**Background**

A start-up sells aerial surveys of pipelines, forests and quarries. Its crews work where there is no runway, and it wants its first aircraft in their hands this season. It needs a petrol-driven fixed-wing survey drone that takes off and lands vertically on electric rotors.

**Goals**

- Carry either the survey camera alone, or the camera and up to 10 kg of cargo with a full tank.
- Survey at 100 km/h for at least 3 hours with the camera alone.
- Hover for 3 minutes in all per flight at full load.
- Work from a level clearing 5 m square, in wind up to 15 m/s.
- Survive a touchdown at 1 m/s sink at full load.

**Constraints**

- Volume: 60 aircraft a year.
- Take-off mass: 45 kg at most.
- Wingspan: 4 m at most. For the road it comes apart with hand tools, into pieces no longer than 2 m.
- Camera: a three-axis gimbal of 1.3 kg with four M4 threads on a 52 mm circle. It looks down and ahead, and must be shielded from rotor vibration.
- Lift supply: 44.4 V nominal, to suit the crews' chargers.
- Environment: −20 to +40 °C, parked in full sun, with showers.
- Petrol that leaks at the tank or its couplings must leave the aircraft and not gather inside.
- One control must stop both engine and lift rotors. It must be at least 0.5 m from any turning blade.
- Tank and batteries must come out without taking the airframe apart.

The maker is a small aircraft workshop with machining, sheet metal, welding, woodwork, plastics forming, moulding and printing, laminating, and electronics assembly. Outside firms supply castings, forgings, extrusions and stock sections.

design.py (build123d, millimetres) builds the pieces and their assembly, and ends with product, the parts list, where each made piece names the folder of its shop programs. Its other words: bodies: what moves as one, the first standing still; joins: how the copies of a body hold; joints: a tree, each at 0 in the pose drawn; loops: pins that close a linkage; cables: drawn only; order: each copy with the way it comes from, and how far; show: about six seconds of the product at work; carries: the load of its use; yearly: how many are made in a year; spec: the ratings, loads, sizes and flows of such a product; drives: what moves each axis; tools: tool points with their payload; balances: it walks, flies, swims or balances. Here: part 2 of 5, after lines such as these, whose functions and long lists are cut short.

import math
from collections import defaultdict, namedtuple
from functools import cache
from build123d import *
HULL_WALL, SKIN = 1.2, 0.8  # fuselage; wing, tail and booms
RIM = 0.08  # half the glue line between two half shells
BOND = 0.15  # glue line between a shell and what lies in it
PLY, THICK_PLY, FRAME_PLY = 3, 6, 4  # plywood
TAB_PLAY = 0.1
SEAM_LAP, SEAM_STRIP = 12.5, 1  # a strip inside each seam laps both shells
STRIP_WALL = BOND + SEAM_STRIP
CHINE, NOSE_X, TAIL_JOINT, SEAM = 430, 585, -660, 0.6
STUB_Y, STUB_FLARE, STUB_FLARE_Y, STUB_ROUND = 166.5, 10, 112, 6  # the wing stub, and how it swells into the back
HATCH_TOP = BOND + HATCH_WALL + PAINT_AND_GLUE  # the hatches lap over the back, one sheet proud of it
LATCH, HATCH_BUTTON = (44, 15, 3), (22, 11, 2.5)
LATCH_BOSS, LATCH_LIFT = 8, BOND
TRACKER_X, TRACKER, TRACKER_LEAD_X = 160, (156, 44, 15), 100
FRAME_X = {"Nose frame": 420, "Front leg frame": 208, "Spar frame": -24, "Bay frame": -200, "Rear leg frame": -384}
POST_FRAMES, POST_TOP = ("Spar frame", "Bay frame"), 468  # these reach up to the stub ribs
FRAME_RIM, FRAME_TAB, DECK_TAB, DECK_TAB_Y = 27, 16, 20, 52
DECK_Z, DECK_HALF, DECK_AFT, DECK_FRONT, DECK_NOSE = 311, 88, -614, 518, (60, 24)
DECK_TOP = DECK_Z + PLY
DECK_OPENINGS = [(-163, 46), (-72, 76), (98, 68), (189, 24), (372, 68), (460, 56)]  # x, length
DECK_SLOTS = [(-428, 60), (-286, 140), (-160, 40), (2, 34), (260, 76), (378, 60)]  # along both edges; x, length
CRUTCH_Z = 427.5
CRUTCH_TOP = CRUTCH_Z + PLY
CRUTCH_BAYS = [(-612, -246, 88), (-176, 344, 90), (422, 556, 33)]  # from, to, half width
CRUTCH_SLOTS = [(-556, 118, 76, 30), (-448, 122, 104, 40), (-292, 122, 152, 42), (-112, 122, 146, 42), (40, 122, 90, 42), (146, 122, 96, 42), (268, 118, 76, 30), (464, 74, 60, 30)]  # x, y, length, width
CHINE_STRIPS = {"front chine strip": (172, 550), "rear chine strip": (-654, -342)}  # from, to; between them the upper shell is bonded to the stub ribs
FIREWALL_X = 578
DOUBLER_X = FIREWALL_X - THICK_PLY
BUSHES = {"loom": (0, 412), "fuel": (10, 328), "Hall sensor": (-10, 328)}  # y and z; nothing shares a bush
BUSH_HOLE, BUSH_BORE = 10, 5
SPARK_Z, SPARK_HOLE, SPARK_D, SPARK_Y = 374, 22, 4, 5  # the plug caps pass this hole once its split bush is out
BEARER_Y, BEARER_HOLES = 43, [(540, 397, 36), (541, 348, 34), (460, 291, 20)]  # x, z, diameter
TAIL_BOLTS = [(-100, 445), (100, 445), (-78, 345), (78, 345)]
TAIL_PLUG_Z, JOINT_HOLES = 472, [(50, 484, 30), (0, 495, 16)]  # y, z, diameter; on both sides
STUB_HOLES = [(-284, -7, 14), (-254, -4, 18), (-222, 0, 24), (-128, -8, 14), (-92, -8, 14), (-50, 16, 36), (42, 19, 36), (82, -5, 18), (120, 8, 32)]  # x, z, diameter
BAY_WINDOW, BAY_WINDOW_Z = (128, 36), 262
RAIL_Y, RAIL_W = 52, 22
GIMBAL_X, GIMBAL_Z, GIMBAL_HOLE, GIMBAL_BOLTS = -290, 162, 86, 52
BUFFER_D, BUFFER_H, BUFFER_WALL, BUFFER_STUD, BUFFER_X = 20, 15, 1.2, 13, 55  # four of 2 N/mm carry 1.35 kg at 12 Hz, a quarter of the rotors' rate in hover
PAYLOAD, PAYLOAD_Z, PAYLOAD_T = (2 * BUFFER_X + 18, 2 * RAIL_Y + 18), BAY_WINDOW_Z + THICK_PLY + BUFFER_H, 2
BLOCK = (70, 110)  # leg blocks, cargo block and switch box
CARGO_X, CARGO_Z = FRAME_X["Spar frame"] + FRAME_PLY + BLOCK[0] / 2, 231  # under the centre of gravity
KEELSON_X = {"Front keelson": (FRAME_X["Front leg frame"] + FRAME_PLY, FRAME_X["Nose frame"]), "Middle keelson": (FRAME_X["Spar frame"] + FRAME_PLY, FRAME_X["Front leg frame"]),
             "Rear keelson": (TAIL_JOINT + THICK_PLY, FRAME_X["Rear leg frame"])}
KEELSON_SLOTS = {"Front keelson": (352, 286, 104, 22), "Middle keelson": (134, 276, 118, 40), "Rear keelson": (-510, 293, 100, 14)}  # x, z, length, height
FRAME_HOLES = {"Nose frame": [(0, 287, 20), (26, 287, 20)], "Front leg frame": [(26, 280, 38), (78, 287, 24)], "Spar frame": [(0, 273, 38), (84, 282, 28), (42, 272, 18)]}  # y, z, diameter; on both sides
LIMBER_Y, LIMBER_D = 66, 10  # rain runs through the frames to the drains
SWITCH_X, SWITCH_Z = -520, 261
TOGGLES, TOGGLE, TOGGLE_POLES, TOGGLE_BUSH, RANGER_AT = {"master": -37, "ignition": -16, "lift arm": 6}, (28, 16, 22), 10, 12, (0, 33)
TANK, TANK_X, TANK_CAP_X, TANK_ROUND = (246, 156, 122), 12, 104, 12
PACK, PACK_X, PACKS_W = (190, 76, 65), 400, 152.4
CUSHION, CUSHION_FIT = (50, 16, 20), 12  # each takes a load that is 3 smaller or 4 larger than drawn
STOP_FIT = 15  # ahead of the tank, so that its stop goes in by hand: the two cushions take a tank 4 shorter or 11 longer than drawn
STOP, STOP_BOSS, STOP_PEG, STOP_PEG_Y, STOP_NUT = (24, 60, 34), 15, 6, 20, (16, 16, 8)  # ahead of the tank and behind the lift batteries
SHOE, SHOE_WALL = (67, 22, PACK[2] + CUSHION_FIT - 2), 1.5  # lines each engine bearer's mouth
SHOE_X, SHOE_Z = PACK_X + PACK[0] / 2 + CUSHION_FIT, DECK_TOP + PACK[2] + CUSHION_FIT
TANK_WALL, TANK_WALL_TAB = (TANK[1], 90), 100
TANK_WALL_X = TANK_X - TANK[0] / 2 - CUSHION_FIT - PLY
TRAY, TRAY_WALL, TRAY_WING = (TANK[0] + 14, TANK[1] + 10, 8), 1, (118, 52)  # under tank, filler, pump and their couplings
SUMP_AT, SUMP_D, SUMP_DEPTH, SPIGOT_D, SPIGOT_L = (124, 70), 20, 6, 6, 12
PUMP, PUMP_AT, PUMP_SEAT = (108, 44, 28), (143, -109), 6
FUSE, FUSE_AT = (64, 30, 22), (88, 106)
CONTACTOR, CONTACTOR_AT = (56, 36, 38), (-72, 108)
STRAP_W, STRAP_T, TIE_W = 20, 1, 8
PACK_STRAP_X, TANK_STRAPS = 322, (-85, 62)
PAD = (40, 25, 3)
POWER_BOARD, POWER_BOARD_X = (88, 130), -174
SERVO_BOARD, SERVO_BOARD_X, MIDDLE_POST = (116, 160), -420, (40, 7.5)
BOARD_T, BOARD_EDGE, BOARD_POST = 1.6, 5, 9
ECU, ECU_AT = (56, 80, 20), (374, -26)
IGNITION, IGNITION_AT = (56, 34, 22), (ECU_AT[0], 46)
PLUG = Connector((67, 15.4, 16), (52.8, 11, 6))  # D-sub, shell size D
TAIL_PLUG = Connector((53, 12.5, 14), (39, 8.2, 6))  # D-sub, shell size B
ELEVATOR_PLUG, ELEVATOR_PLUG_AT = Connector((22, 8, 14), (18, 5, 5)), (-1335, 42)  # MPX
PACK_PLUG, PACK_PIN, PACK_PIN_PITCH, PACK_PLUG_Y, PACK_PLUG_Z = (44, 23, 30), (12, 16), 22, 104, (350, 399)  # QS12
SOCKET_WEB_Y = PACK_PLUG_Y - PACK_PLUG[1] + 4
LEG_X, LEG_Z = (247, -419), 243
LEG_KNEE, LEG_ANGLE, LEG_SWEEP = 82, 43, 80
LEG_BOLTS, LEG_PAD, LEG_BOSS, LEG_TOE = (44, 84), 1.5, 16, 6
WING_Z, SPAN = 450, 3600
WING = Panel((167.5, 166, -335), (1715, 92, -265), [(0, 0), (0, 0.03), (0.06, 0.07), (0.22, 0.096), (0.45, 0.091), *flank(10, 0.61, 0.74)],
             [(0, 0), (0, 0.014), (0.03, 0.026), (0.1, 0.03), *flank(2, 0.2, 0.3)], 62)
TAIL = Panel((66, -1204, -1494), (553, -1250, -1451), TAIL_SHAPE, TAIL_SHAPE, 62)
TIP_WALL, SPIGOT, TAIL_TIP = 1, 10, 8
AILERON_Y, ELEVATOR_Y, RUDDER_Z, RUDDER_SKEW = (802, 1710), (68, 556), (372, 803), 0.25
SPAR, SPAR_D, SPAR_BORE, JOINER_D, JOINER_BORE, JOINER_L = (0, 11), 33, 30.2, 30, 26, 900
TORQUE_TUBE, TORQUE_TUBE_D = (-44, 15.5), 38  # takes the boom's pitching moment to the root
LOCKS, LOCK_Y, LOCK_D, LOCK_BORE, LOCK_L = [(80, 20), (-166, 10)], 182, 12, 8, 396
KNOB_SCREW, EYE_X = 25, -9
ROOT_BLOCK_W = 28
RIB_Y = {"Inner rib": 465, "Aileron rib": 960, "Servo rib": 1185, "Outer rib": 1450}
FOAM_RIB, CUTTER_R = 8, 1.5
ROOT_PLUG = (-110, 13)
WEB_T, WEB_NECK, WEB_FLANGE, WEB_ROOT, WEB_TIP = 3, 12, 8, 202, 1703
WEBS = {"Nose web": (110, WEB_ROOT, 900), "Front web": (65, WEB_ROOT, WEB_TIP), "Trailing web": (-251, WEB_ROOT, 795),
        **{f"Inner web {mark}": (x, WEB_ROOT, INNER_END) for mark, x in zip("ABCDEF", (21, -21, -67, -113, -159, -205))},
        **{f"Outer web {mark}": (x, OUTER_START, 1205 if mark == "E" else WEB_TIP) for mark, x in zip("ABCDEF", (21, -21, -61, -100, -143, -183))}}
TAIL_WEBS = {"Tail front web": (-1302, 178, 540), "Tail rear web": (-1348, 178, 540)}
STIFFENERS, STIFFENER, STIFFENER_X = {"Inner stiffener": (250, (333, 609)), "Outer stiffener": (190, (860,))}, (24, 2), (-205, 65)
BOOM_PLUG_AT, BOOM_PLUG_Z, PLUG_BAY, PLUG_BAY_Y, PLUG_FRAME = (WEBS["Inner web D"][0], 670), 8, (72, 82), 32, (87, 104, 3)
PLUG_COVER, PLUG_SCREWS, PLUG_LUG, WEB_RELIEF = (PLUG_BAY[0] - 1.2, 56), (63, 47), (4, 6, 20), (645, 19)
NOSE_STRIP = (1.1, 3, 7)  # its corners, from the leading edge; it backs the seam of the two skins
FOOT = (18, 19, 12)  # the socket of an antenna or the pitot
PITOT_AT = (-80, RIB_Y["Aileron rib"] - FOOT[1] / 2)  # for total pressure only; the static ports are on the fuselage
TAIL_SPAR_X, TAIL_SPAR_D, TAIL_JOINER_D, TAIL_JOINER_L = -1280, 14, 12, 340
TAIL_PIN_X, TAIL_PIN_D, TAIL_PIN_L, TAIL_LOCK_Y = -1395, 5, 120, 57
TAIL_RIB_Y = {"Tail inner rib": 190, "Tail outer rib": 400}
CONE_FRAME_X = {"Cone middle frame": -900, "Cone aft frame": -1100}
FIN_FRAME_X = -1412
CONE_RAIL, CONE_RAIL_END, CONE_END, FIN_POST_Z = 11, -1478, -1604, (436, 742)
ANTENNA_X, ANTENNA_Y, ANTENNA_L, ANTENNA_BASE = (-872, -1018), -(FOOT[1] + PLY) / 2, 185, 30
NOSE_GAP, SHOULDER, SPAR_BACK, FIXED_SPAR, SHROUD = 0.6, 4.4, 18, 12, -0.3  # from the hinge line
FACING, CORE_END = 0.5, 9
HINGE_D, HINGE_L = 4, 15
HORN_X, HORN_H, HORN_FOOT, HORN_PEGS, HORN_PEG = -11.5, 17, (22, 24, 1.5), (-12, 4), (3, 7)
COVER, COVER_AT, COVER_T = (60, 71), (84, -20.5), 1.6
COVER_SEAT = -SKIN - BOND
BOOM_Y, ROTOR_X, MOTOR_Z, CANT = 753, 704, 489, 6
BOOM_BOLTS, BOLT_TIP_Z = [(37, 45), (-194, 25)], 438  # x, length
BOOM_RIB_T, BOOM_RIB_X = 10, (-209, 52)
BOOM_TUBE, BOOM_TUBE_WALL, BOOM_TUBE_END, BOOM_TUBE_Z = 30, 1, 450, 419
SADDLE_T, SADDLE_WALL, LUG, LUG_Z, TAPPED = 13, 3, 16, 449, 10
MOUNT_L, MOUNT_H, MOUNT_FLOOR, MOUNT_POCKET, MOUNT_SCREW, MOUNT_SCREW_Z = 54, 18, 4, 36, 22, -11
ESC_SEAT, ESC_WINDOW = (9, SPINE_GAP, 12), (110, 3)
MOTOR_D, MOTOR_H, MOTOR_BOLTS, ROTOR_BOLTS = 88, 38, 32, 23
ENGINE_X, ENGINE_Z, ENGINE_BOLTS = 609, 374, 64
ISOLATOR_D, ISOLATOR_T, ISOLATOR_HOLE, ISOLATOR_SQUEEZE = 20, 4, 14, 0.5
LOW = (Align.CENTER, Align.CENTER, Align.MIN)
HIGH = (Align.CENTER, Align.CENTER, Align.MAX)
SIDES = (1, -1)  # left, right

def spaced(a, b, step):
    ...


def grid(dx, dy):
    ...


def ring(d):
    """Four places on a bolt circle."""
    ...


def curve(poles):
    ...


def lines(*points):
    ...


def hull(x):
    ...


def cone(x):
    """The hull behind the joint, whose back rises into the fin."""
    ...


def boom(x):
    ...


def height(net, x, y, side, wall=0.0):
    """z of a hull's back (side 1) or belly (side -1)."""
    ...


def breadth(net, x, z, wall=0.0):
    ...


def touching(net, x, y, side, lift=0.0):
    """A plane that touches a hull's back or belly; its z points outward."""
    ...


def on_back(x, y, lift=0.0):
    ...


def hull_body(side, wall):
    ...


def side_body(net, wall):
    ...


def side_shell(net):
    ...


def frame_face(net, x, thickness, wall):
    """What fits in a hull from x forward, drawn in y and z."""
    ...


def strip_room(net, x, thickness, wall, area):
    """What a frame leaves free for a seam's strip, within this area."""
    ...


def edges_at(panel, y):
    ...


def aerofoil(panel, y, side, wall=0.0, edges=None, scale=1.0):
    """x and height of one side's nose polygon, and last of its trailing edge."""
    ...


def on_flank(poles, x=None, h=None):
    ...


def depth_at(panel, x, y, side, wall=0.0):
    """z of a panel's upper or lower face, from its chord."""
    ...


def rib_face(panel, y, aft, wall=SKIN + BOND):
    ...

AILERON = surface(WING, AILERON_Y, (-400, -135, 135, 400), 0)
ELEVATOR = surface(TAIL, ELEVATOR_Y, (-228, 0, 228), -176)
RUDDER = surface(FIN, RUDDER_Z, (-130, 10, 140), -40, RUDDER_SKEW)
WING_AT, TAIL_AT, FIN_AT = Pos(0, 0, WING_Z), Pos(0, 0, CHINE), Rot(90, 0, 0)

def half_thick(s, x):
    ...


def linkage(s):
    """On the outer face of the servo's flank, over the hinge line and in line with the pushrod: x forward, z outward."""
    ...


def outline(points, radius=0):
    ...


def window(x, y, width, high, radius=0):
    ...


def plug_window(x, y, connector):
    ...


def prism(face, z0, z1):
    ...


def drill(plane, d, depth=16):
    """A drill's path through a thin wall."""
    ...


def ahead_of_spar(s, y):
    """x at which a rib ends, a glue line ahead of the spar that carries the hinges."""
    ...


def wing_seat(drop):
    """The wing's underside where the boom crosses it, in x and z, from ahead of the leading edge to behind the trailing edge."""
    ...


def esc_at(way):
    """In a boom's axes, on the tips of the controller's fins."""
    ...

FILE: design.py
def boom_cuts():
    """Seen from the side: the wing's seat, the motors' seats, and the windows in the keel through which the controllers get air and come out."""
    faces, (long, high) = [outline(wing_seat(1.2), 5.5)], ESC_WINDOW
    for way in SIDES:
        inner, outer, z = way * (ROTOR_X - MOUNT_L / 2 - 12), way * (ROTOR_X + MOUNT_L / 2 + 3), MOTOR_Z - 7
        faces.append(outline([(inner, z - 2), (outer, z + 2), (outer, z + 40), (inner, z + 40)], 5.5))
        corners = [(esc_at(way) * Pos(x, 0, z)).position for x, z in ((-long / 2, high), (long / 2, high), (long / 2 + 20, -24), (-long / 2 - 20, -24))]
        faces.append(outline([(p.X, p.Z) for p in corners], 5.5))
    return faces


def boom_holes(hand):
    """In the keel: a key reaches the motors' screws, and rain drains at the lowest place."""
    holes = [(way * (ROTOR_X + x), y, 16) for x, y in ring(MOTOR_BOLTS) if y > 0 for way in SIDES] + [(x, BOOM_TUBE / 2 - 3, 5) for x in (-130, 40)]
    return [(touching(boom, x, hand * y, -1), d) for x, y, d in holes]


@cache
def make_boom_shell(hand):
    with BuildPart() as shell:
        add(side_shell(boom))
        mirror(about=Plane.YZ)
        extrude([Plane.XZ * face for face in boom_cuts()], 100, both=True, mode=Mode.SUBTRACT)
        add([drill(*hole) for hole in boom_holes(1)], mode=Mode.SUBTRACT)
        if hand < 0:
            mirror(about=Plane.XZ, mode=Mode.REPLACE)
    return shell.part


# ================================================================ plywood in the fuselage
def cut_holes(*holes):
    """x, y and diameter, in the sketch that is open."""
    for x, y, d in holes:
        with Locations((x, y)):
            Circle(d / 2, mode=Mode.SUBTRACT)


def frame_tab_y(name):
    """The middle of the tab that a frame puts through the crutch."""
    return STUB_Y - THICK_PLY - FRAME_TAB / 2 if name in POST_FRAMES else round(breadth(hull, FRAME_X[name], CRUTCH_Z, HULL_WALL)) - FRAME_RIM / 2 - 1


@cache
def make_frame(name):
    x = FRAME_X[name]
    rim = breadth(hull, x, CRUTCH_Z, HULL_WALL) - FRAME_RIM
    knee = max(breadth(hull, x, DECK_Z + 30, HULL_WALL) - FRAME_RIM + 6, DECK_HALF + 1)
    top = POST_TOP if name in POST_FRAMES else CRUTCH_TOP
    with BuildPart() as frame:
        with BuildSketch():
            add(frame_face(hull, x, FRAME_PLY, HULL_WALL))
            add(window(0, CRUTCH_Z + 100, 400, 200), mode=Mode.SUBTRACT)
            half = [(DECK_HALF + 0.5, DECK_Z), (knee, DECK_Z + 30), (rim, CRUTCH_Z + 1)]
            add(outline(half + [(-y, z) for y, z in half[::-1]]), mode=Mode.SUBTRACT)
            for side in SIDES:
                add(window(side * frame_tab_y(name), (CRUTCH_Z - 2 + top) / 2, FRAME_TAB, top - CRUTCH_Z + 2))
                add(window(side * DECK_TAB_Y, DECK_Z, DECK_TAB, 2 * PLY))
                if name not in POST_FRAMES:
                    add(strip_room(hull, x, FRAME_PLY, HULL_WALL, window(side * 100, CHINE, 200, 2 * SEAM_LAP + 1)), mode=Mode.SUBTRACT)
            cut_holes(*[(side * LIMBER_Y, height(hull, x, LIMBER_Y, -1, HULL_WALL), LIMBER_D) for side in SIDES if name in FRAME_HOLES or name == "Bay frame"])
            if name == "Front leg frame":  # its left web carries the batteries' sockets
                add(outline([(SOCKET_WEB_Y, DECK_Z), (DECK_HALF + 1, DECK_Z), (knee + 1, DECK_Z + 29), (rim + 1, CRUTCH_Z), (SOCKET_WEB_Y, CRUTCH_Z)]))
                add([window(PACK_PLUG_Y, z, *size) for z in PACK_PLUG_Z for size in ((PACK_PLUG[1] + 2 * TAB_PLAY, PACK_PLUG[0] + 2 * TAB_PLAY), (PACK_PLUG[1] + 4, TIE_W + 2))], mode=Mode.SUBTRACT)
            if name in FRAME_HOLES:
                cut_holes(*[(side * y, z, d) for y, z, d in FRAME_HOLES[name] for side in SIDES])
            else:  # the payload rails lie in this window
                add(window(0, BAY_WINDOW_Z + BAY_WINDOW[1] / 2, *BAY_WINDOW), mode=Mode.SUBTRACT)
        extrude(amount=FRAME_PLY)
    return frame.part


@cache
def make_keelson(name):
    """Stands between belly and deck, beside a leg or cargo block, and takes its load to two frames."""
    edge = [(x, height(hull, x, BLOCK[1] / 2 + PLY, -1, HULL_WALL + RIM)) for x in spaced(*KEELSON_X[name], 20)]
    with BuildPart() as keelson:
        with BuildSketch():
            with BuildLine():
                Spline(*edge)
                Polyline(edge[-1], (edge[-1][0], DECK_Z), (edge[0][0], DECK_Z), edge[0])
            make_face()
            add([window(x, DECK_Z, STRAP_W + 4, 6, 1) for x in (PACK_STRAP_X, *TANK_STRAPS)], mode=Mode.SUBTRACT)  # the straps pass under the deck
            if name in KEELSON_SLOTS:
                with Locations(KEELSON_SLOTS[name][:2]):
                    SlotOverall(*KEELSON_SLOTS[name][2:], mode=Mode.SUBTRACT)
        extrude(amount=PLY, dir=(0, 0, 1))
    return keelson.part


@cache
def make_engine_bearer():
    """Ties the firewall to crutch, deck, belly and nose frame. The lift batteries slide into its mouth, whose cushions stop them and hold their front ends down."""
    aft, stop, roof = FRAME_X["Nose frame"] + FRAME_PLY, SHOE_X + SHOE_WALL, SHOE_Z + SHOE_WALL
    edge = [(x, height(hull, x, BEARER_Y + PLY, -1, HULL_WALL + BOND)) for x in spaced(aft, DOUBLER_X, 12)]
    slot = [(stop, DECK_TOP + TAB_PLAY), (DECK_FRONT + TAB_PLAY, DECK_TOP + TAB_PLAY), (DECK_FRONT + TAB_PLAY, DECK_Z), (aft, DECK_Z)]
    with BuildPart() as bearer:
        with BuildSketch():
            with BuildLine():
                Spline(*edge)
                Polyline(edge[-1], (DOUBLER_X, CRUTCH_Z), (aft, CRUTCH_Z), (aft, roof + 16), (aft + 16, roof), (stop, roof), *slot, edge[0])
            make_face()
            cut_holes(*BEARER_HOLES)
        extrude(amount=PLY, dir=(0, 0, 1))
    return bearer.part


def stop_places():
    """On the deck, under each stop's screw; x points away from the load."""
    return [Pos(TANK_X + TANK[0] / 2 + STOP_FIT + STOP[0] / 2, 0, DECK_TOP), Pos(PACK_X - PACK[0] / 2 - STOP[0] / 2, 0, DECK_TOP) * Rot(0, 0, 180)]


@cache
def make_tank_wall():
    """Stops the tank and shields the power board from it. y = 0 stands on the deck; the tab goes through it."""
    with BuildPart() as wall:
        with BuildSketch() as shape:
            add([window(0, TANK_WALL[1] / 2, *TANK_WALL), window(0, 0, TANK_WALL_TAB, 2 * PLY)])
            fillet(shape.vertices().group_by(Axis.Y)[-1], 24)
        extrude(amount=PLY)
    return wall.part


def joint_frame(x, wall, bolt):
    """The face of either frame at the tail cone's joint."""
    half = [(60, 307), (62, 364), (112, 372), (119, 420), (80, 428), (72, 457)]
    with BuildSketch() as face:
        add(frame_face(hull if x >= TAIL_JOINT else cone, x, THICK_PLY, wall))
        add(outline(half + [(-y, z) for y, z in half[::-1]], 10), mode=Mode.SUBTRACT)
        add(plug_window(0, TAIL_PLUG_Z, TAIL_PLUG), mode=Mode.SUBTRACT)
        cut_holes(*[(y, z, bolt) for y, z in TAIL_BOLTS], *[(side * y, z, d) for y, z, d in JOINT_HOLES for side in SIDES])
    return face.sketch


@cache
def make_rear_frame():
    with BuildPart() as frame:
        extrude(joint_frame(TAIL_JOINT, HULL_WALL, 5.5), THICK_PLY)
    return frame.part


def engine_bolts():
    return [(y, ENGINE_Z + z) for y, z in grid(ENGINE_BOLTS, ENGINE_BOLTS)]


@cache
def make_firewall(x):
    with BuildPart() as wall:
        with BuildSketch():
            add(frame_face(hull, x, THICK_PLY, HULL_WALL))
            cut_holes(*[(y, z, ISOLATOR_HOLE) for y, z in engine_bolts()], *[(y, z, BUSH_HOLE) for y, z in BUSHES.values()], (0, SPARK_Z, SPARK_HOLE))
            if x == DOUBLER_X:
                add(window(0, CRUTCH_Z + 2.2, 60 + 2 * TAB_PLAY, 4.4), mode=Mode.SUBTRACT)  # the crutch lies on the floor of this slot
        extrude(amount=THICK_PLY)
    return wall.part


def strap_slots(x, y, width):
    """Either side of a load that a strap goes round."""
    return [window(x, y + side * (width / 2 + 1.9), STRAP_W + 3, 4, 1) for side in SIDES]


def buffer_places():
    return [(GIMBAL_X + x, y) for x, y in grid(2 * BUFFER_X, 2 * RAIL_Y)]


@cache
def make_deck():
    with BuildPart() as deck:
        with BuildSketch():
            half = [(DECK_AFT, DECK_HALF), (DECK_FRONT - DECK_NOSE[0], DECK_HALF), (DECK_FRONT, DECK_HALF - DECK_NOSE[1])]
            add(outline(half + [(x, -y) for x, y in half[::-1]], 8))
            add([window(x, y - math.copysign(10, y), size[0], size[1] + 20, 8) for (x, y), size in ((FUSE_AT, FUSE), (CONTACTOR_AT, CONTACTOR), (PUMP_AT, PUMP))])  # shelves
            add([window(x, 0, STRAP_W + 23, TRAY[1] + 26, 8) for x in TANK_STRAPS])
            add([window(x + FRAME_PLY / 2, side * DECK_TAB_Y, FRAME_PLY + 2 * TAB_PLAY, DECK_TAB + 2 * TAB_PLAY) for x in FRAME_X.values() for side in SIDES], mode=Mode.SUBTRACT)
            add([slot for x in TANK_STRAPS for slot in strap_slots(x, 0, TRAY[1])] + strap_slots(PACK_STRAP_X, 0, PACKS_W), mode=Mode.SUBTRACT)
            cut_holes((*SUMP_AT, SUMP_D + 1))
            add(window(FRAME_X["Front leg frame"] + FRAME_PLY / 2, DECK_HALF, FRAME_PLY + 2 * TAB_PLAY, 2 * (DECK_HALF - SOCKET_WEB_Y + 0.5)), mode=Mode.SUBTRACT)
            add(window(TANK_WALL_X + PLY / 2, 0, PLY + 2 * TAB_PLAY, TANK_WALL_TAB + 2 * TAB_PLAY), mode=Mode.SUBTRACT)
            cut_holes(*[(at.position.X, y, STOP_PEG + 0.3 if y else 4.5) for at in stop_places() for y in (-STOP_PEG_Y, 0, STOP_PEG_Y)])
            add(window(GIMBAL_X, 0, PAYLOAD[0] + 6, PAYLOAD[1] + 6, 10), mode=Mode.SUBTRACT)  # the payload plate lifts out through this
            add([window(x, 0, BLOCK[0] - 14, BLOCK[1] - 14, 6) for x in (*LEG_X, CARGO_X, SWITCH_X)], mode=Mode.SUBTRACT)
            add([window(x, 0, length, BLOCK[1] - 14, 10) for x, length in DECK_OPENINGS], mode=Mode.SUBTRACT)
            add([window(x, side * (DECK_HALF - 14), length, 12, 5) for x, length in DECK_SLOTS for side in SIDES] + [window(PUMP_AT[0], PUMP_AT[1] + 8, PUMP[0] - 30, PUMP[1] - 10, 10)], mode=Mode.SUBTRACT)
        extrude(amount=PLY)
    return deck.part


@cache
def make_crutch():
    """The fuselage's longeron. Its edge carries the chine strips, and between them the stub ribs and the lower shell."""
    aft, (front, rear) = TAIL_JOINT + THICK_PLY, CHINE_STRIPS.values()
    edge = lambda x, wall: (x, min(breadth(hull, x, z, HULL_WALL + wall) for z in (CRUTCH_Z, CRUTCH_TOP)) - BOND)
    stretches = [[edge(x, wall) for x in spaced(a, b, 22)] for a, b, wall in ((aft, rear[1] + 1, STRIP_WALL), (rear[1] + 1, front[0] - 1, 0), (front[0] - 1, DOUBLER_X, STRIP_WALL))]
    with BuildPart() as crutch:
        with BuildSketch():
            with BuildLine():
                for last, points in zip([(aft, 0)] + [points[-1] for points in stretches], stretches):
                    Line(last, points[0])
                    Spline(*points)
                Polyline(stretches[-1][-1], (DOUBLER_X, 30), (FIREWALL_X, 30), (FIREWALL_X, 0))
                mirror(about=Plane.XZ)
            make_face()
            add([window((a + b) / 2, 0, b - a, 2 * half, 16) for a, b, half in CRUTCH_BAYS] + strap_slots(*ECU_AT, ECU[1]) + strap_slots(*IGNITION_AT, IGNITION[1]), mode=Mode.SUBTRACT)
            add([window(x + FRAME_PLY / 2, side * frame_tab_y(name), FRAME_PLY + 2 * TAB_PLAY, FRAME_TAB + 2 * TAB_PLAY) for name, x in FRAME_X.items() for side in SIDES], mode=Mode.SUBTRACT)
            for x, y, length, width in CRUTCH_SLOTS:
                with Locations((x, y), (x, -y)):
                    SlotOverall(length, width, mode=Mode.SUBTRACT)
            with Locations((aft + 21, 0)):
                SlotOverall(200, 16, rotation=90, mode=Mode.SUBTRACT)
            cut_holes(*[(ECU_AT[0] + 20, side * 94, 32) for side in SIDES])
            cut_holes(*[(POWER_BOARD_X + x, y, 10) for x, y in board_holes(POWER_BOARD) if x < 0], *[(x, y, 10) for x, y in buffer_places() if x > GIMBAL_X])  # a driver reaches the screws below
        extrude(amount=PLY)
    return crutch.part


def spar_holes(joiner, lock):
    return [(*SPAR, joiner)] + [(x, z, lock) for x, z in LOCKS]


@cache
def make_stub_rib():
    """Closes the wing stub; drawn from the wing's chord."""
    poles = aerofoil(WING, WING.root[0], 1, HULL_WALL + 0.2)
    foot, end = CRUTCH_TOP - WING_Z, on_flank(poles, WING.root[2] + STUB_ROUND + 1)
    with BuildPart() as rib:
        with BuildSketch():
            add(Face(Wire([curve(poles[:-1]), *lines(poles[-2], end, (end[0], foot), (poles[0][0], foot), poles[0])])))
            cut_holes(*spar_holes(SPAR_D + 0.2, LOCK_D + 0.2), *STUB_HOLES)
            add(plug_window(*ROOT_PLUG, PLUG), mode=Mode.SUBTRACT)
        extrude(amount=THICK_PLY, dir=(0, 0, 1))
    return rib.part


@cache
def make_payload_rail():
    x0, x1 = FRAME_X["Rear leg frame"], FRAME_X["Bay frame"] + FRAME_PLY
    with BuildPart() as rail:
        with BuildSketch():
            add(window((x0 + x1) / 2 - GIMBAL_X, 0, x1 - x0, RAIL_W))
            cut_holes((-BUFFER_X, 0, 5.5), (BUFFER_X, 0, 5.5))  # for tee nuts
            SlotOverall(2 * BUFFER_X - 30, RAIL_W - 12, mode=Mode.SUBTRACT)
        extrude(amount=THICK_PLY)
    return rail.part


@cache
def make_payload_plate():
    with BuildPart() as plate:
        with BuildSketch():
            RectangleRounded(*PAYLOAD, 8)
            cut_holes(*[(x, y, 4.5) for x, y in grid(2 * BUFFER_X, 2 * RAIL_Y) + ring(GIMBAL_BOLTS)], (0, 0, 24))
            add([window(side * 52, 0, 44, 70, 14) for side in SIDES] + [window(0, side * 50, 72, 44, 14) for side in SIDES], mode=Mode.SUBTRACT)
        extrude(amount=PAYLOAD_T)
    return plate.part


# ================================================================ printed fittings in the fuselage
def open_box(top, floor):
    """A box that hangs from the deck, through a window in the belly."""
    with BuildPart() as box:
        with BuildSketch():
            RectangleRounded(*BLOCK, 6)
        extrude(amount=top)
        with BuildSketch(Plane.XY.offset(floor)):
            RectangleRounded(BLOCK[0] - 3, BLOCK[1] - 3, 4.5)
        extrude(amount=top - floor - 2, mode=Mode.SUBTRACT)
        with BuildSketch(Plane.XY.offset(top)):
            RectangleRounded(BLOCK[0] - 14, BLOCK[1] - 14, 6)
        extrude(amount=-2, mode=Mode.SUBTRACT)
    return box.part


@cache
def make_hard_point(z):
    """A leg's bow, or a load, bears on four pads at this height. The front bow is bolted right through the bosses."""
    with BuildPart() as box:
        add(Pos(0, 0, LEG_PAD) * open_box(DECK_Z - z - LEG_PAD, 3))
        with Locations(*[Location((0, y, DECK_Z - z - 28), (0, 90, 0)) for y in (-26, 26)]):
            Cylinder(17, 100, mode=Mode.SUBTRACT)  # ways for air
        with Locations(Location((0, 0, DECK_Z - z - 28), (90, 0, 0))):
            Cylinder(17, 2 * BLOCK[1], mode=Mode.SUBTRACT)
        for x, y in grid(*LEG_BOLTS):
            with Locations((x, y)):
                Cylinder(6.5, LEG_BOSS, align=LOW)
                Cylinder(3, 11, align=LOW, mode=Mode.SUBTRACT)  # for a heat-set insert
                Cylinder(2.75, LEG_BOSS, align=LOW, mode=Mode.SUBTRACT)
            with Locations((x, math.copysign(BLOCK[1] / 2 - 4.5, y), LEG_PAD)):
                Box(3, 7, LEG_BOSS - LEG_PAD, align=LOW)
        Cylinder(2, 10, align=LOW, mode=Mode.SUBTRACT)  # drain
    return box.part


@cache
def make_switch_box():
    """Behind the rear leg, away from petrol and propeller; it is reached through the rear hatch."""
    with BuildPart() as box:
        add(open_box(DECK_Z - SWITCH_Z, 3))
        with Locations(*[(0, y) for y in TOGGLES.values()]):
            Cylinder(TOGGLE_BUSH / 2 + 0.15, 10, mode=Mode.SUBTRACT)
        with Locations(RANGER_AT):
            Box(35.4, 19.4, 10, mode=Mode.SUBTRACT)
    return box.part


@cache
def make_load_stop():
    """Two pegs take the load into the deck, and a thumb screw holds it down; the load lies toward -x."""
    long, wide, high = STOP
    with BuildPart() as stop:
        Box(long, wide, 2.5, align=LOW)
        with Locations((1.25 - long / 2, 0)):
            Box(2.5, wide, high, align=LOW)
        for side in SIDES:
            with BuildSketch(Plane.XZ.offset(side * STOP_PEG_Y)):
                Polygon((-long / 2, 0), (long / 2, 0), (long / 2, 2.5), (2.5 - long / 2, high), (-long / 2, high), align=None)
            extrude(amount=1, both=True)
            with Locations((0, side * STOP_PEG_Y)):
                Cylinder(STOP_PEG / 2, PLY + 1, align=HIGH)
        chamfer(stop.edges().filter_by(GeomType.CIRCLE).group_by(Axis.Z)[0], 0.8)
        Cylinder(5, STOP_BOSS, align=LOW)
        Cylinder(2.25, STOP_BOSS, align=LOW, mode=Mode.SUBTRACT)
    return stop.part


@cache
def make_pack_shoe():
    """Carries two cushions in an engine bearer's mouth; drawn from the mouth's corner."""
    long, wide, high = SHOE
    with BuildPart() as shoe:
        for out, width in ((SHOE_WALL, wide), (SHOE_WALL + 4, PLY + 2 * TAB_PLAY + 2)):
            with BuildSketch(Plane.XZ):
                Polygon((0, 0), (0, -high), (out, -high), (out, out), (-long, out), (-long, 0), align=None)
            extrude(amount=width / 2, both=True)
        with BuildSketch(Plane.XZ):  # the groove for the bearer
            Polygon((SHOE_WALL, SHOE_WALL), (SHOE_WALL, -high), (10, -high), (10, 10), (-long, 10), (-long, SHOE_WALL), align=None)
        extrude(amount=PLY / 2 + TAB_PLAY, both=True, mode=Mode.SUBTRACT)
    return shoe.part


@cache
def make_cushion():
    """Drawn before it is squeezed: y = 0 is glued down, and the load rides up either slope."""
    long, thick, wide = CUSHION
    with BuildPart() as cushion:
        with BuildSketch():
            half = [(long / 2, 0), (long / 2, thick / 2), (long / 2 - thick / 2, thick)]
            add(outline(half + [(-x, y) for x, y in half[::-1]]))
        extrude(amount=wide)
    return cushion.part


@cache
def make_drip_tray():
    """Sealed nylon, which petrol does not harm. It keeps spills and leaks off plywood and ABS, and drains overboard; z = 0 lies on the deck."""
    def plan(less):
        with BuildSketch() as shape:
            add(window(TANK_X, 0, TRAY[0] - 2 * less, TRAY[1] - 2 * less))
            add(window(PUMP_AT[0], PUMP_AT[1] + 1, TRAY_WING[0] - 2 * less, TRAY_WING[1] + 2 - 2 * less))
            add(window((PUMP_AT[0] - TRAY_WING[0] / 2 + TANK_X + TRAY[0] / 2) / 2, -TRAY[1] / 2, TANK_X + TRAY[0] / 2 - PUMP_AT[0] + TRAY_WING[0] / 2 - 2 * less, 10))
            fillet(shape.vertices(), 5)
        return shape.sketch
    with BuildPart() as tray:
        extrude(plan(0), TRAY[2])
        extrude(Pos(0, 0, TRAY_WALL) * plan(TRAY_WALL), TRAY[2], mode=Mode.SUBTRACT)
        with Locations(PUMP_AT):  # the pump's strap passes through its seat, above the floor
            Box(STRAP_W + 8, PUMP[1], PUMP_SEAT, align=LOW)
            with Locations((0, 0, TRAY_WALL)):
                Box(STRAP_W + 2, PUMP[1], PUMP_SEAT - PLY - TRAY_WALL, align=LOW, mode=Mode.SUBTRACT)
            with Locations(*[(way * (PUMP[0] / 2 - 8), 0) for way in SIDES]):
                Box(1.5, PUMP[1] - 8, PUMP_SEAT, align=LOW)
        r, tip = SPIGOT_D / 2, -SUMP_DEPTH - SPIGOT_L
        with Locations(SUMP_AT):
            add(turned((0, 0), (SUMP_D / 2, 0), (SUMP_D / 2, -2), (r, -SUMP_DEPTH), (r, tip + 4), (r + 0.4, tip + 4), (r - 0.2, tip), (0, tip)))
            add(turned((0, TRAY_WALL), (SUMP_D / 2 - 1, TRAY_WALL), (SUMP_D / 2 - 1, -1.2), (r - 1, 0.6 - SUMP_DEPTH), (r - 1, tip), (0, tip)), mode=Mode.SUBTRACT)
    return tray.part


@cache
def make_stop_nut():
    """Glued under the deck."""
    with BuildPart() as nut:
        Box(*STOP_NUT, align=HIGH)
        Cylinder(2.5, STOP_NUT[2], align=HIGH, mode=Mode.SUBTRACT)  # for a heat-set insert
    return nut.part


@cache
def make_latch_block():
    """Glued under the shell; its boss stands through it."""
    with BuildPart() as boss:
        with BuildSketch():
            RectangleRounded(14, 24, 4)
        extrude(amount=-2)
        with Locations((0, 0, HULL_WALL + BOND + LATCH_LIFT)):
            Cylinder(LATCH_BOSS / 2, 10, align=HIGH)
            Cylinder(2, 6, align=HIGH, mode=Mode.SUBTRACT)
            Cylinder(1.7, 10, align=HIGH, mode=Mode.SUBTRACT)
    return boss.part


@cache
def make_latch(size):
    with BuildPart() as latch:
        with BuildSketch():
            RectangleRounded(*size[:2], 4)
        extrude(amount=size[2])
        chamfer(latch.faces().sort_by(Axis.Z)[-1].edges(), 1)
        if size == LATCH:
            Cylinder(LATCH_BOSS / 2, HATCH_TOP - LATCH_LIFT, align=HIGH)
        Cylinder(1.7, 10, mode=Mode.SUBTRACT)
    return latch.part


@cache
def make_tracker_housing():
    """The cream radome on the front hatch; z = 0 touches the hatch."""
    length, width, high = TRACKER
    with BuildPart() as housing:
        with BuildSketch(Plane.XY.offset(-6)):
            RectangleRounded(length, width, 7)
        extrude(amount=9)
        with BuildSketch(Plane.XY.offset(3)):
            RectangleRounded(length - 6, width - 6, 7)
        extrude(amount=high - 3, taper=8)
        fillet(housing.faces().sort_by(Axis.Z)[-1].edges(), 3)
        with BuildSketch(Plane.XY.offset(-7)):
            RectangleRounded(length - 7, width - 7, 7)
        extrude(amount=high + 5, taper=8, mode=Mode.SUBTRACT)
        add(on_back(TRACKER_X, 0, HATCH_TOP).location.inverse() * hull_body(1, -HATCH_TOP), mode=Mode.SUBTRACT)
    return housing.part


def board_holes(size):
    """The supply board has two more, behind its rows of plugs."""
    return grid(size[0] - 2 * BOARD_EDGE, size[1] - 2 * BOARD_EDGE) + [(side * MIDDLE_POST[0], MIDDLE_POST[1]) for side in SIDES if size == SERVO_BOARD]


@cache
def make_board(size):
    with BuildPart() as board:
        with BuildSketch():
            RectangleRounded(*size, 3)
            cut_holes(*[(x, y, 3.2) for x, y in board_holes(size)])
        extrude(amount=BOARD_T)
    return board.part


@cache
def make_board_post():
    with BuildPart() as post:
        Cylinder(7, 1.5, align=LOW)
        Cylinder(3.5, BOARD_POST, align=LOW)
        Cylinder(1.15, BOARD_POST, align=LOW, mode=Mode.SUBTRACT)
    return post.part


@cache
def make_foam_pad():
    with BuildPart() as pad:
        with BuildSketch():
            RectangleRounded(*PAD[:2], 2)
        extrude(amount=PAD[2])
    return pad.part

# ================================================================ legs
def leg_middle(bow):
    half = [(bow.root / 2, BLOCK[1] / 2), (bow.knee / 2, LEG_KNEE)]
    half = [(x, -y) for x, y in half[::-1]] + half
    return half + [(-x, y) for x, y in half[::-1]]


def leg_blade(bow):
    """From the end of the bend: x forward, y down the leg."""
    long = (LEG_Z - bow.thick - bow.bend * (1 - math.cos(math.radians(LEG_ANGLE)))) / math.sin(math.radians(LEG_ANGLE))
    return [(-bow.knee / 2, 0), (bow.knee / 2, 0), (LEG_SWEEP + bow.foot / 2, long), (LEG_SWEEP - bow.foot / 2, long)]


@cache
def make_leg_bow(bow):
    """A spring, drawn as it stands under the aircraft; z = 0 is its underside. At 40 kg the two take a level sink of 1.5 m/s with the lift cut, three times the autopilot's rate,
    at 400 MPa and with 20 of the propeller's 69 of ground clearance left; it still clears at 3 degrees nose down."""
    bend = Axis((0, LEG_KNEE, -bow.bend), (-1, 0, 0))
    with BuildPart() as legs:
        with BuildSketch(Plane.XZ.offset(-LEG_KNEE)):
            with Locations((0, bow.thick / 2)):
                Rectangle(bow.knee, bow.thick)
        revolve(axis=bend, revolution_arc=LEG_ANGLE)
        blade = outline(leg_blade(bow))
        add(prism(blade.fillet_2d(LEG_TOE, blade.vertices().group_by(Axis.Y)[-1]), 0, bow.thick).moved(Pos(0, LEG_KNEE)).rotate(bend, LEG_ANGLE))
        mirror(about=Plane.XZ)
        with BuildSketch():
            add(outline(leg_middle(bow)))
            cut_holes(*[(x, y, 5.5) for x, y in grid(*LEG_BOLTS)])
        extrude(amount=bow.thick)
    return legs.part


# ================================================================ inside the wing
def lightening(panel, y, places, most=32):
    """Round holes as large as a rib's depth allows."""
    for x in places:
        low, high = (depth_at(panel, x, y, side, SKIN) for side in (-1, 1))
        yield x, (low + high) / 2, min(int(high - low) - 11, most)


def nose_room(panel, y):
    """What a rib leaves free for the nose strip."""
    return window(edges_at(panel, y)[0], 0, 2 * NOSE_STRIP[-1] + 0.2, 80)


def nose_span(panel):
    return (ROOT_RIB_END + 2, WEB_TIP) if panel is WING else (TAIL.root[0] + SPIGOT + 2, TAIL.tip[0] - SPIGOT)


def nose_section(panel):
    """x from the leading edge, and z."""
    y = nose_span(panel)[1]
    corner = lambda back, side: (-back, round(depth_at(panel, edges_at(panel, y)[0] - back, y, side, SKIN) - side * 0.1, 1))
    return [corner(back, 1) for back in NOSE_STRIP] + [corner(back, -1) for back in NOSE_STRIP[::-1]]


def nose_plane(panel, hand):
    """Midway along the leading edge, y along it."""
    root, tip = (Vector(edges_at(panel, y)[0], hand * y, 0) for y in nose_span(panel))
    return Plane((root + tip) / 2, x_dir=(tip - root).cross(Vector(0, 0, hand)), z_dir=(0, 0, 1))


@cache
def make_nose_strip(wing):
    panel = WING if wing else TAIL
    start, end = nose_span(panel)
    with BuildPart() as backing:
        with BuildSketch(Plane.XZ):
            add(outline(nose_section(panel)))
        extrude(amount=(end - start) / 2, both=True)
    return backing.part


def web_edge(panel, x, y, side):
    return side * min(side * depth_at(panel, x + dx, y, side, SKIN + BOND) for dx in (-WEB_T / 2, WEB_T / 2))


def half_lap(panel, x, y):
    """Where a web and a rib cross, the web is whole above this height and the rib below it."""
    low, high = web_edge(panel, x, y, -1), web_edge(panel, x, y, 1)
    return round(max(high - WEB_NECK, (low + high) / 2), 1)


def web_slots(panel, webs, y):
    """In a rib that stands from y outward; their round ends lie past the lap."""
    return [window(x, half_lap(panel, x, y + FOAM_RIB / 2) + 20 - CUTTER_R, WEB_T + 3 * TAB_PLAY, 40, CUTTER_R + TAB_PLAY) for x, start, end in webs.values() if start < y < end]


@cache
def make_web(name):
    """Drawn in span and height, from the chord."""
    panel, (x, start, end), rib_y = (WING, WEBS[name], RIB_Y) if name in WEBS else (TAIL, TAIL_WEBS[name], TAIL_RIB_Y)
    ribs, edge = [y + FOAM_RIB / 2 for y in rib_y.values() if start < y < end], lambda y, side: web_edge(panel, x, y, side)
    whole = WEB_RELIEF[0] if x == BOOM_PLUG_AT[0] else end  # from here it passes over the boom's plug
    with BuildPart() as web:
        with BuildSketch():
            with BuildLine():
                for side in SIDES:
                    Spline(*[(y, edge(y, side)) for y in spaced(start, end, 100)])
                for y in (start, end):
                    Line((y, edge(y, -1)), (y, edge(y, 1)))
            make_face()
            add([window(y, half_lap(panel, x, y) - 40, FOAM_RIB + 2 * TAB_PLAY, 80, CUTTER_R + TAB_PLAY) for y in ribs], mode=Mode.SUBTRACT)
            if whole < end:
                add(window(whole + 100, WEB_RELIEF[1] - 40, 200, 80, 6), mode=Mode.SUBTRACT)
            for y0, y1 in zip([start] + ribs, ribs + [whole]):
                posts = spaced(y0 + 10, y1 - 10, 70)
                for a, b in zip(posts, posts[1:]):
                    low, high = edge(b, -1), edge(b, 1)
                    if high - low > 3 * WEB_FLANGE and b - a > 55:
                        with Locations(((a + b) / 2, (low + high) / 2)):
                            SlotOverall(int(b - a) - 14, int(high - low) - 2 * WEB_FLANGE, mode=Mode.SUBTRACT)
        extrude(amount=WEB_T, dir=(0, 0, 1))
    return web.part


def stiffener_places(name, hand):
    """Under the upper skin, midway between each two webs."""
    (long, rows), places = STIFFENERS[name], []
    for y in rows:
        webs = sorted(x for x, start, end in WEBS.values() if start < y < end and STIFFENER_X[0] <= x <= STIFFENER_X[1])
        for x in [(a + b) / 2 for a, b in zip(webs, webs[1:])]:
            under = lambda u, v: Vector(x + u * STIFFENER[0] / 2, hand * (y + v * long / 2), depth_at(WING, x + u * STIFFENER[0] / 2, y + v * long / 2, 1, SKIN + RIM))
            ahead = under(1, 0) - under(-1, 0)
            plane = Plane(under(0, 0), x_dir=ahead, z_dir=ahead.cross(under(0, hand) - under(0, -hand)))
            places += [plane.offset(min(plane.to_local_coords(under(u, v)).Z for u in (-1, 0, 1) for v in (-1, 0, 1))).location]
    return places


@cache
def make_stiffener(name):
    with BuildPart() as stiffener:
        Box(STIFFENER[0], STIFFENERS[name][0], STIFFENER[1], align=HIGH)
    return stiffener.part


@cache
def make_wing_rib(name):
    """It slides on the tubes, so that the skins can grow in the sun."""
    y = RIB_Y[name] + FOAM_RIB
    aft = ahead_of_spar(AILERON, y) if y > AILERON_Y[0] else edges_at(WING, y)[1] + 22
    webs = sorted(x for x, start, end in WEBS.values() if start < y < end)
    tubes = [(*SPAR, SPAR_D + 0.2)] + [(*TORQUE_TUBE, TORQUE_TUBE_D + 0.2)] * (y < BOOM_Y)
    taken = [x for x, *_ in tubes] + [PITOT_AT[0]] * (name == "Aileron rib")
    with BuildPart() as rib:
        with BuildSketch():
            add(rib_face(WING, y, aft))
            add([nose_room(WING, y)] + web_slots(WING, WEBS, RIB_Y[name]), mode=Mode.SUBTRACT)
            cut_holes(*tubes, *lightening(WING, y, [(a + b) / 2 for a, b in zip(webs, webs[1:]) if not any(a < x < b for x in taken)], 24))
        extrude(amount=FOAM_RIB)
    return rib.part


def plug_bay_at(hand):
    """On the wing's underside, below the mating face of the boom's plug: y outward, z into the wing."""
    under = lambda u, v: Vector(BOOM_PLUG_AT[0] + u, hand * (BOOM_PLUG_AT[1] + v), WING_Z + depth_at(WING, BOOM_PLUG_AT[0] + u, BOOM_PLUG_AT[1] + v, -1))
    sideways = under(hand, 0) - under(0, 0)
    return Plane(under(0, 0), x_dir=sideways, z_dir=sideways.cross(under(0, 1) - under(0, 0))).location


PLUG_COVER_Y = PLUG_BAY_Y - (PLUG_BAY[1] - 1.2 - PLUG_COVER[1]) / 2


def plug_screws():
    return [(x, PLUG_COVER_Y + y) for x, y in grid(*PLUG_SCREWS)]


@cache
def make_plug_frame():
    """Bonded in the lower skin. It seats the socket, and is open behind the plug for its leads and for fingers; the same piece serves both wings."""
    (long, thick, deep), rim = PLUG.body, (PLUG_FRAME[0] - PLUG_BAY[0]) / 2
    with BuildPart() as frame:
        with BuildSketch(Plane.XY.offset(-COVER_SEAT)):
            add(window(0, PLUG_BAY_Y + (PLUG_BAY[1] - PLUG_FRAME[1]) / 2 + 2, *PLUG_FRAME[:2], 4))
            add(window(0, (PLUG_BAY_Y + PLUG_BAY[1] / 2) / 2, PLUG_BAY[0] - 2, PLUG_BAY_Y + PLUG_BAY[1] / 2, 2), mode=Mode.SUBTRACT)
        extrude(amount=PLUG_FRAME[2])
        for x, y in plug_screws():
            with Locations((x, y, -COVER_SEAT)):
                Cylinder(3, BOOM_PLUG_Z + COVER_SEAT, align=LOW)
                with Locations((math.copysign(3, x), 0)):
                    Box(6, 6, PLUG_FRAME[2], align=LOW)
        for side in SIDES:  # a cradle for each end of the socket
            with Locations((side * (long / 2 - 2), -deep / 2 - 1, -COVER_SEAT)):
                Box(rim + 1, deep + 2, BOOM_PLUG_Z + thick - 2, align=LOW)
        with Locations((0, -deep / 2, BOOM_PLUG_Z)):
            Box(long + 2 * TAB_PLAY, deep + 2 * TAB_PLAY, 2 * thick, align=LOW, mode=Mode.SUBTRACT)
        with Locations(*[(x, y, -COVER_SEAT) for x, y in plug_screws()]):
            Cylinder(0.85, 6, align=LOW, mode=Mode.SUBTRACT)
    return frame.part


@cache
def make_plug_cover():
    """Two lugs stand behind the plug and keep it home; the leads pass between them."""
    x, y = (PLUG.body[0] - PLUG_LUG[0]) / 2, PLUG.body[2] + 0.3
    with BuildPart() as cover:
        with BuildSketch(Plane.XY.offset(-COVER_SEAT)):
            add(window(0, PLUG_COVER_Y, *PLUG_COVER, 2.4))
            cut_holes(*[(u, v, 2.5) for u, v in plug_screws()])
        extrude(amount=-COVER_T)
        for side in SIDES:
            with BuildSketch(Plane.YZ.offset(side * x)):
                Polygon((4, 0), (y + PLUG_LUG[1] + 6, 0), (y + PLUG_LUG[1], PLUG_LUG[2]), (y + 1, PLUG_LUG[2]), (y, PLUG_LUG[2] - 3), (y, BOOM_PLUG_Z - 0.3), (4, BOOM_PLUG_Z - 0.3), align=None)
            extrude(amount=PLUG_LUG[0] / 2, both=True)
    return cover.part


ROOT_RIB_END = WING.root[0] + FRAME_PLY


@cache
def make_root_rib():
    with BuildPart() as rib:
        with BuildSketch():
            add(rib_face(WING, ROOT_RIB_END, WING.root[2] + 16))
            cut_holes(*spar_holes(SPAR_D + 0.2, LOCK_D + 0.4), *lightening(WING, ROOT_RIB_END, (-232, -206, 124)))
            add(plug_window(*ROOT_PLUG, PLUG), mode=Mode.SUBTRACT)
        extrude(amount=FRAME_PLY)
    return rib.part


def boss_top(x):
    """Of a root block's boss, which stands just through the skin."""
    return math.ceil(max(depth_at(WING, x + dx, LOCK_Y, 1) for dx in (-6, 6)))


def spanwise_round(x, z, d, y0, y1):
    return Solid.make_cylinder(d / 2, y1 - y0, Plane((x, y0, z), z_dir=(0, 1, 0)))


def spanwise_bore(x, z, d, mouth, floor):
    """With a lead-in of 0.6 at its mouth."""
    r, deep = d / 2, abs(floor - mouth)
    return Plane((x, mouth, z), z_dir=(0, floor - mouth, 0)).location * turned((0, 0), (r + 0.6, 0), (r, 0.6), (r, deep), (0, deep))


@cache
def make_root_block(hand):
    """Takes the front lock bar, the ends of spar and torque tube, and the lifting eye."""
    y0, y1, (lock_x, lock_z) = ROOT_RIB_END, ROOT_RIB_END + ROOT_BLOCK_W, LOCKS[0]
    with BuildPart() as fitting:
        with BuildSketch(Plane.XZ.offset(-y0)):
            add(rib_face(WING, y0 + 2, WING.root[2] + 40, SKIN + 0.5))
            add([window(lock_x + 116, 0, 200, 200), window(TORQUE_TUBE[0] - 228, 0, 400, 200)], mode=Mode.SUBTRACT)
        extrude(amount=-2)
        with BuildSketch(Plane.XZ.offset(-y0)):  # a closed web from socket to socket
            add(outline([(SPAR[0], SPAR[1] - 14), (lock_x, lock_z - 8), (lock_x, lock_z + 8), (SPAR[0], SPAR[1] + 14)]))
            add(outline([(x, z + side * 14) for (x, z), side in zip((SPAR, TORQUE_TUBE, TORQUE_TUBE, SPAR), (1, 1, -1, -1))]))
            add(outline([(SPAR[0] + 20, SPAR[1] - 8), (lock_x - 12, lock_z - 8), (lock_x - 12, lock_z + 5), (SPAR[0] + 20, SPAR[1] + 12)], 2), mode=Mode.SUBTRACT)
        extrude(amount=y0 - y1 + 8)
        add([spanwise_round(*SPAR, SPAR_D + 5, y0, y1), spanwise_round(*TORQUE_TUBE, TORQUE_TUBE_D + 4, y0, y1), spanwise_round(lock_x, lock_z, LOCK_D + 7, y0, y1)])
        for x, z in (LOCKS[0], (EYE_X, SPAR[1])):
            with Locations((x, LOCK_Y, z)):
                Cylinder(5.8, boss_top(x) - z, align=LOW)
        add([spanwise_bore(*SPAR, SPAR_D + 0.2, y1, y0), spanwise_bore(*TORQUE_TUBE, TORQUE_TUBE_D + 0.2, y1, y0), spanwise_bore(lock_x, lock_z, LOCK_D + 0.3, y0, y1)], mode=Mode.SUBTRACT)
        with Locations((lock_x, LOCK_Y, lock_z - 8)):
            Cylinder(2.25, 60, align=LOW, mode=Mode.SUBTRACT)
        with Locations((EYE_X, LOCK_Y, boss_top(EYE_X))):
            Cylinder(2.5, 10, align=HIGH, mode=Mode.SUBTRACT)  # for a heat-set insert
        if hand < 0:
            mirror(about=Plane.XZ, mode=Mode.REPLACE)
    return fitting.part


@cache
def make_rear_socket():
    """Takes the rear lock bar; the same piece serves both wings."""
    y0, y1, (x, z) = ROOT_RIB_END, ROOT_RIB_END + ROOT_BLOCK_W, LOCKS[1]
    with BuildPart() as fitting:
        with BuildSketch(Plane.XZ.offset(-y0)):
            add(window(0, z, 42, LOCK_D + 12, 6))
        extrude(amount=-3)
        add(spanwise_round(0, z, LOCK_D + 7, y0, y1))
        with Locations((0, LOCK_Y, z)):
            Cylinder(5.8, boss_top(x) - z, align=LOW)
        add(spanwise_bore(0, z, LOCK_D + 0.3, y0, y1), mode=Mode.SUBTRACT)
        with Locations((0, LOCK_Y, z - 10)):
            Cylinder(2.25, 60, align=LOW, mode=Mode.SUBTRACT)
    return fitting.part


def bolt_seat(x):
    """Where a boom bolt's head bears, from the chord."""
    return BOLT_TIP_Z + dict(BOOM_BOLTS)[x] - WING_Z


@cache
def make_boom_rib():
    y = BOOM_Y + BOOM_RIB_T / 2
    with BuildPart() as rib:
        with BuildSketch():
            add(rib_face(WING, y, BOOM_RIB_X[0]))
            add(window(BOOM_RIB_X[1] + 100, 0, 200, 200), mode=Mode.SUBTRACT)
            for x, _ in BOOM_BOLTS:  # seats for the saddle and the bolt's head
                add([window(x, LUG_Z - WING_Z - 20, SADDLE_T + 7, 40, 3.2), window(x, bolt_seat(x) + 20, 17, 40, 3.2)], mode=Mode.SUBTRACT)
            cut_holes((*SPAR, SPAR_D + 0.2), (*TORQUE_TUBE, TORQUE_TUBE_D + 0.2), *lightening(WING, y, (-85, -120, -149, -173)))
        extrude(amount=BOOM_RIB_T)
        with Locations(*[Location((x, 0, BOOM_RIB_T / 2), (90, 0, 0)) for x, _ in BOOM_BOLTS]):
            Cylinder(3.3, 120, mode=Mode.SUBTRACT)
    return rib.part


SPAR_Y = (WING.root[0], RIB_Y["Outer rib"] + FOAM_RIB + 5)
TORQUE_TUBE_Y = (ROOT_RIB_END, BOOM_Y + BOOM_RIB_T / 2 + 4)
TAIL_SPAR_Y = (TAIL.root[0], TAIL_RIB_Y["Tail outer rib"] + FOAM_RIB + 12)


@cache
def make_tube(d, bore, length):
    with BuildPart() as tube:
        with BuildSketch():
            Circle(d / 2)
            if bore:
                Circle(bore / 2, mode=Mode.SUBTRACT)
        extrude(amount=length / 2, both=True)
    return tube.part


@cache
def make_wing_joiner():
    with BuildPart() as joiner:
        Cylinder(JOINER_D / 2, JOINER_L)
        chamfer(joiner.edges().filter_by(GeomType.CIRCLE), 1)
        Cylinder(JOINER_BORE / 2, JOINER_L, mode=Mode.SUBTRACT)
    return joiner.part


@cache
def make_lock_bar(d, length, lock):
    """A thick tube along z with chamfered ends and a tapped cross hole for each side's lock screw."""
    with BuildPart() as bar:
        Cylinder(d / 2, length)
        chamfer(bar.edges().filter_by(GeomType.CIRCLE), 1)
        Cylinder(LOCK_BORE / 2, length, mode=Mode.SUBTRACT)
        with Locations(*[Location((0, 0, side * lock), (90, 0, 0)) for side in SIDES]):
            Cylinder(2, 2 * d, mode=Mode.SUBTRACT)
    return bar.part


# ================================================================ inside the tail
@cache
def make_tail_rib(name):
    """It slides on the spar."""
    y = TAIL_RIB_Y[name] + FOAM_RIB
    with BuildPart() as rib:
        with BuildSketch():
            add(rib_face(TAIL, y, ahead_of_spar(ELEVATOR, y)))
            add([nose_room(TAIL, y)] + web_slots(TAIL, TAIL_WEBS, TAIL_RIB_Y[name]), mode=Mode.SUBTRACT)
            cut_holes((TAIL_SPAR_X, 0, TAIL_SPAR_D + 0.2))
        extrude(amount=FOAM_RIB)
    return rib.part


def rail_line(x, side):
    return height(cone, x, PLY / 2, side, SKIN + STRIP_WALL + BOND)


def rail_notches(x, thickness):
    """For the rails along keel and back."""
    ends = [side * min(side * rail_line(u, side) for u in (x, x + thickness)) for side in SIDES]
    return [window(0, z, PLY + 2 * TAB_PLAY, 2 * CONE_RAIL + 0.4) for z in ends]


CONE_FRONT = TAIL_JOINT - THICK_PLY


@cache
def make_cone_front_frame():
    with BuildPart() as frame:
        extrude(joint_frame(CONE_FRONT, SKIN, 6.5), THICK_PLY)
    return frame.part


@cache
def make_cone_frame(name):
    x = CONE_FRAME_X[name]
    with BuildPart() as frame:
        with BuildSketch():
            add(frame_face(cone, x, PLY, SKIN))
            add(rail_notches(x, PLY), mode=Mode.SUBTRACT)
            low, high, half = rail_line(x, -1) + 25, rail_line(x, 1) - 25, breadth(cone, x, CHINE) - 15
            add(outline([(-half * 0.66, low), (half * 0.66, low), (half, CHINE - 4), (half * 0.62, high), (-half * 0.62, high), (-half, CHINE - 4)], 16), mode=Mode.SUBTRACT)
        extrude(amount=PLY)
    return frame.part


@cache
def make_fin_frame():
    """Stands on the keel and runs up into the fin, whose side load it takes into the cone."""
    with BuildPart() as frame:
        with BuildSketch():
            add(frame_face(cone, FIN_FRAME_X, PLY, SKIN))
            add([rail_notches(FIN_FRAME_X, PLY)[1], window(0, rail_line(FIN_FRAME_X, 1), 80, 4 * CONE_RAIL)], mode=Mode.SUBTRACT)
            add(strip_room(cone, FIN_FRAME_X, PLY, SKIN, window(0, rail_line(FIN_FRAME_X, -1), 80, SEAM_LAP)), mode=Mode.SUBTRACT)
            cut_holes((0, 410, 24), (0, 478, 12))
        extrude(amount=PLY)
    return frame.part


@cache
def make_cone_rail(side):
    """Carries the strips under the seam of the cone's halves: side 1 along the back and the fin's leading edge, -1 along the keel."""
    edge = [(x, rail_line(x, side)) for x in spaced(CONE_FRONT, CONE_RAIL_END, 20)]
    with BuildPart() as rail:
        with BuildSketch():
            with BuildLine():
                Spline(*edge)
                Spline(*[(x, z - side * CONE_RAIL) for x, z in edge])
                for x, z in (edge[0], edge[-1]):
                    Line((x, z), (x, z - side * CONE_RAIL))
            make_face()
        extrude(amount=PLY, dir=(0, 0, 1))
    return rail.part


@cache
def make_tail_block():
    """Carries the tailplane's joiner and pin from one half of the cone to the other; drawn from the chine."""
    with BuildPart() as fitting:
        with BuildSketch(Plane.XZ):
            with Locations((TAIL_SPAR_X, 0)):
                Circle(TAIL_JOINER_D / 2 + 2.5)
            with Locations((TAIL_PIN_X, 0)):
                Circle(TAIL_PIN_D / 2 + 2.5)
            add(window((TAIL_SPAR_X + TAIL_PIN_X) / 2, -9, TAIL_SPAR_X - TAIL_PIN_X + 6, 1.6))
            add([window(x, -6, 6, 6) for x in (TAIL_SPAR_X, TAIL_PIN_X)])
            cut_holes((TAIL_SPAR_X, 0, TAIL_JOINER_D + 0.2), (TAIL_PIN_X, 0, TAIL_PIN_D + 0.2))
        extrude(amount=-80)
        with Locations((ELEVATOR_PLUG_AT[0], ELEVATOR_PLUG_AT[1] - ELEVATOR_PLUG.body[2] / 2, -ELEVATOR_PLUG.body[1] / 2)):
            Box(ELEVATOR_PLUG.body[0], ELEVATOR_PLUG.body[2], 5, align=HIGH)  # the elevator's socket is glued on this
        add(TAIL_AT.inverse() * side_body(cone, SKIN + BOND), mode=Mode.INTERSECT)
        mirror(about=Plane.XZ)
    return fitting.part


def antenna_seat(x):
    """The underside of an antenna's foot, clear of the keel's slope."""
    return Vector(x, ANTENNA_Y, math.ceil(height(cone, x - 10, ANTENNA_Y - 8, -1, SKIN + STRIP_WALL) + 0.5))


@cache
def make_mast_foot():
    with BuildPart() as foot:
        Box(*FOOT, align=LOW)
        Cylinder(4.1, 2 * FOOT[2], mode=Mode.SUBTRACT)
        chamfer(foot.edges().filter_by(GeomType.CIRCLE).sort_by(Axis.Z)[0], 0.5)
    return foot.part


# ================================================================ control surfaces: thin facings on a core and a spar of rigid foam
def strip(half, y0, y1, skew=0.0):
    """A length of a section that is symmetric about the chord, along the hinge line, with slanted ends."""
    section = half + [(x, -z) for x, z in half[::-1]]
    return Solid.make_loft([Wire.make_polygon([(x, y - skew * x, z) for x, z in section]) for y in (y0, y1)], ruled=True)


def under_facing(s, x):
    return half_thick(s, x) - FACING / math.cos(math.radians(s.angle))


def spar_section(s):
    return [(-NOSE_GAP, 0.8), (-SHOULDER, under_facing(s, -SHOULDER)), (-SPAR_BACK, under_facing(s, -SPAR_BACK))]


def core_section(s):
    return [(x, under_facing(s, x)) for x in (-SPAR_BACK, CORE_END - s.chord)]


def fixed_section(s):
    return [(x, half_thick(s, x) - SKIN - BOND) for x in (NOSE_GAP + FIXED_SPAR, NOSE_GAP)]


def fixed_ends(s):
    if s is RUDDER:
        return [(z - s.plane.origin.Y) / s.plane.y_dir.Y for z in FIN_POST_Z]
    return [-s.length / 2 + 2, s.length / 2 - 4] if s.hinges == ELEVATOR.hinges else [-s.length / 2, s.length / 2]


def hinge_bores(s):
    return [Solid.make_cylinder(HINGE_D / 2 + 0.05, 60, Plane((-30, y, 0), z_dir=(1, 0, 0))) for y in s.hinges]


def horn_holes(s):
    """On the flank, in the surface's own axes."""
    return [Plane(s.plane.location.inverse() * linkage(s) * Pos(HORN_X, y)) for y in HORN_PEGS]


@cache
def make_surface_spar(s):
    with BuildPart() as spar:
        add(strip(spar_section(s), -s.length / 2, s.length / 2, s.skew))
        add(hinge_bores(s), mode=Mode.SUBTRACT)
        with Locations(*horn_holes(s)):
            Cylinder(HORN_PEG[0] / 2 + TAB_PLAY, HORN_PEG[1] + 1, align=HIGH, mode=Mode.SUBTRACT)
    return spar.part


@cache
def make_surface_core(s):
    with BuildPart() as core:
        add(strip(core_section(s), -s.length / 2, s.length / 2, s.skew))
    return core.part


@cache
def make_fixed_spar(s):
    with BuildPart() as spar:
        add(strip(fixed_section(s), *fixed_ends(s)))
        add(hinge_bores(s), mode=Mode.SUBTRACT)
    return spar.part


def facing_at(s, side):
    return s.plane.location * Pos(0, 0, side * half_thick(s, 0)) * Rot(0, -side * s.angle, 0) * Pos(0, 0, -FACING * (side > 0))


@cache
def make_facing(s, horn):
    ends = [-u / math.cos(math.radians(s.angle)) for u in (SHOULDER, s.chord)]
    with BuildPart() as facing:
        with BuildSketch():
            add(outline([(x, way * s.length / 2 - s.skew * x) for x, way in zip(ends + ends[::-1], (1, 1, -1, -1))]))
            cut_holes(*[(HORN_X, s.servo + COVER_AT[1] - y, HORN_PEG[0] + 0.5) for y in HORN_PEGS if horn])
        extrude(amount=FACING)
    return facing.part
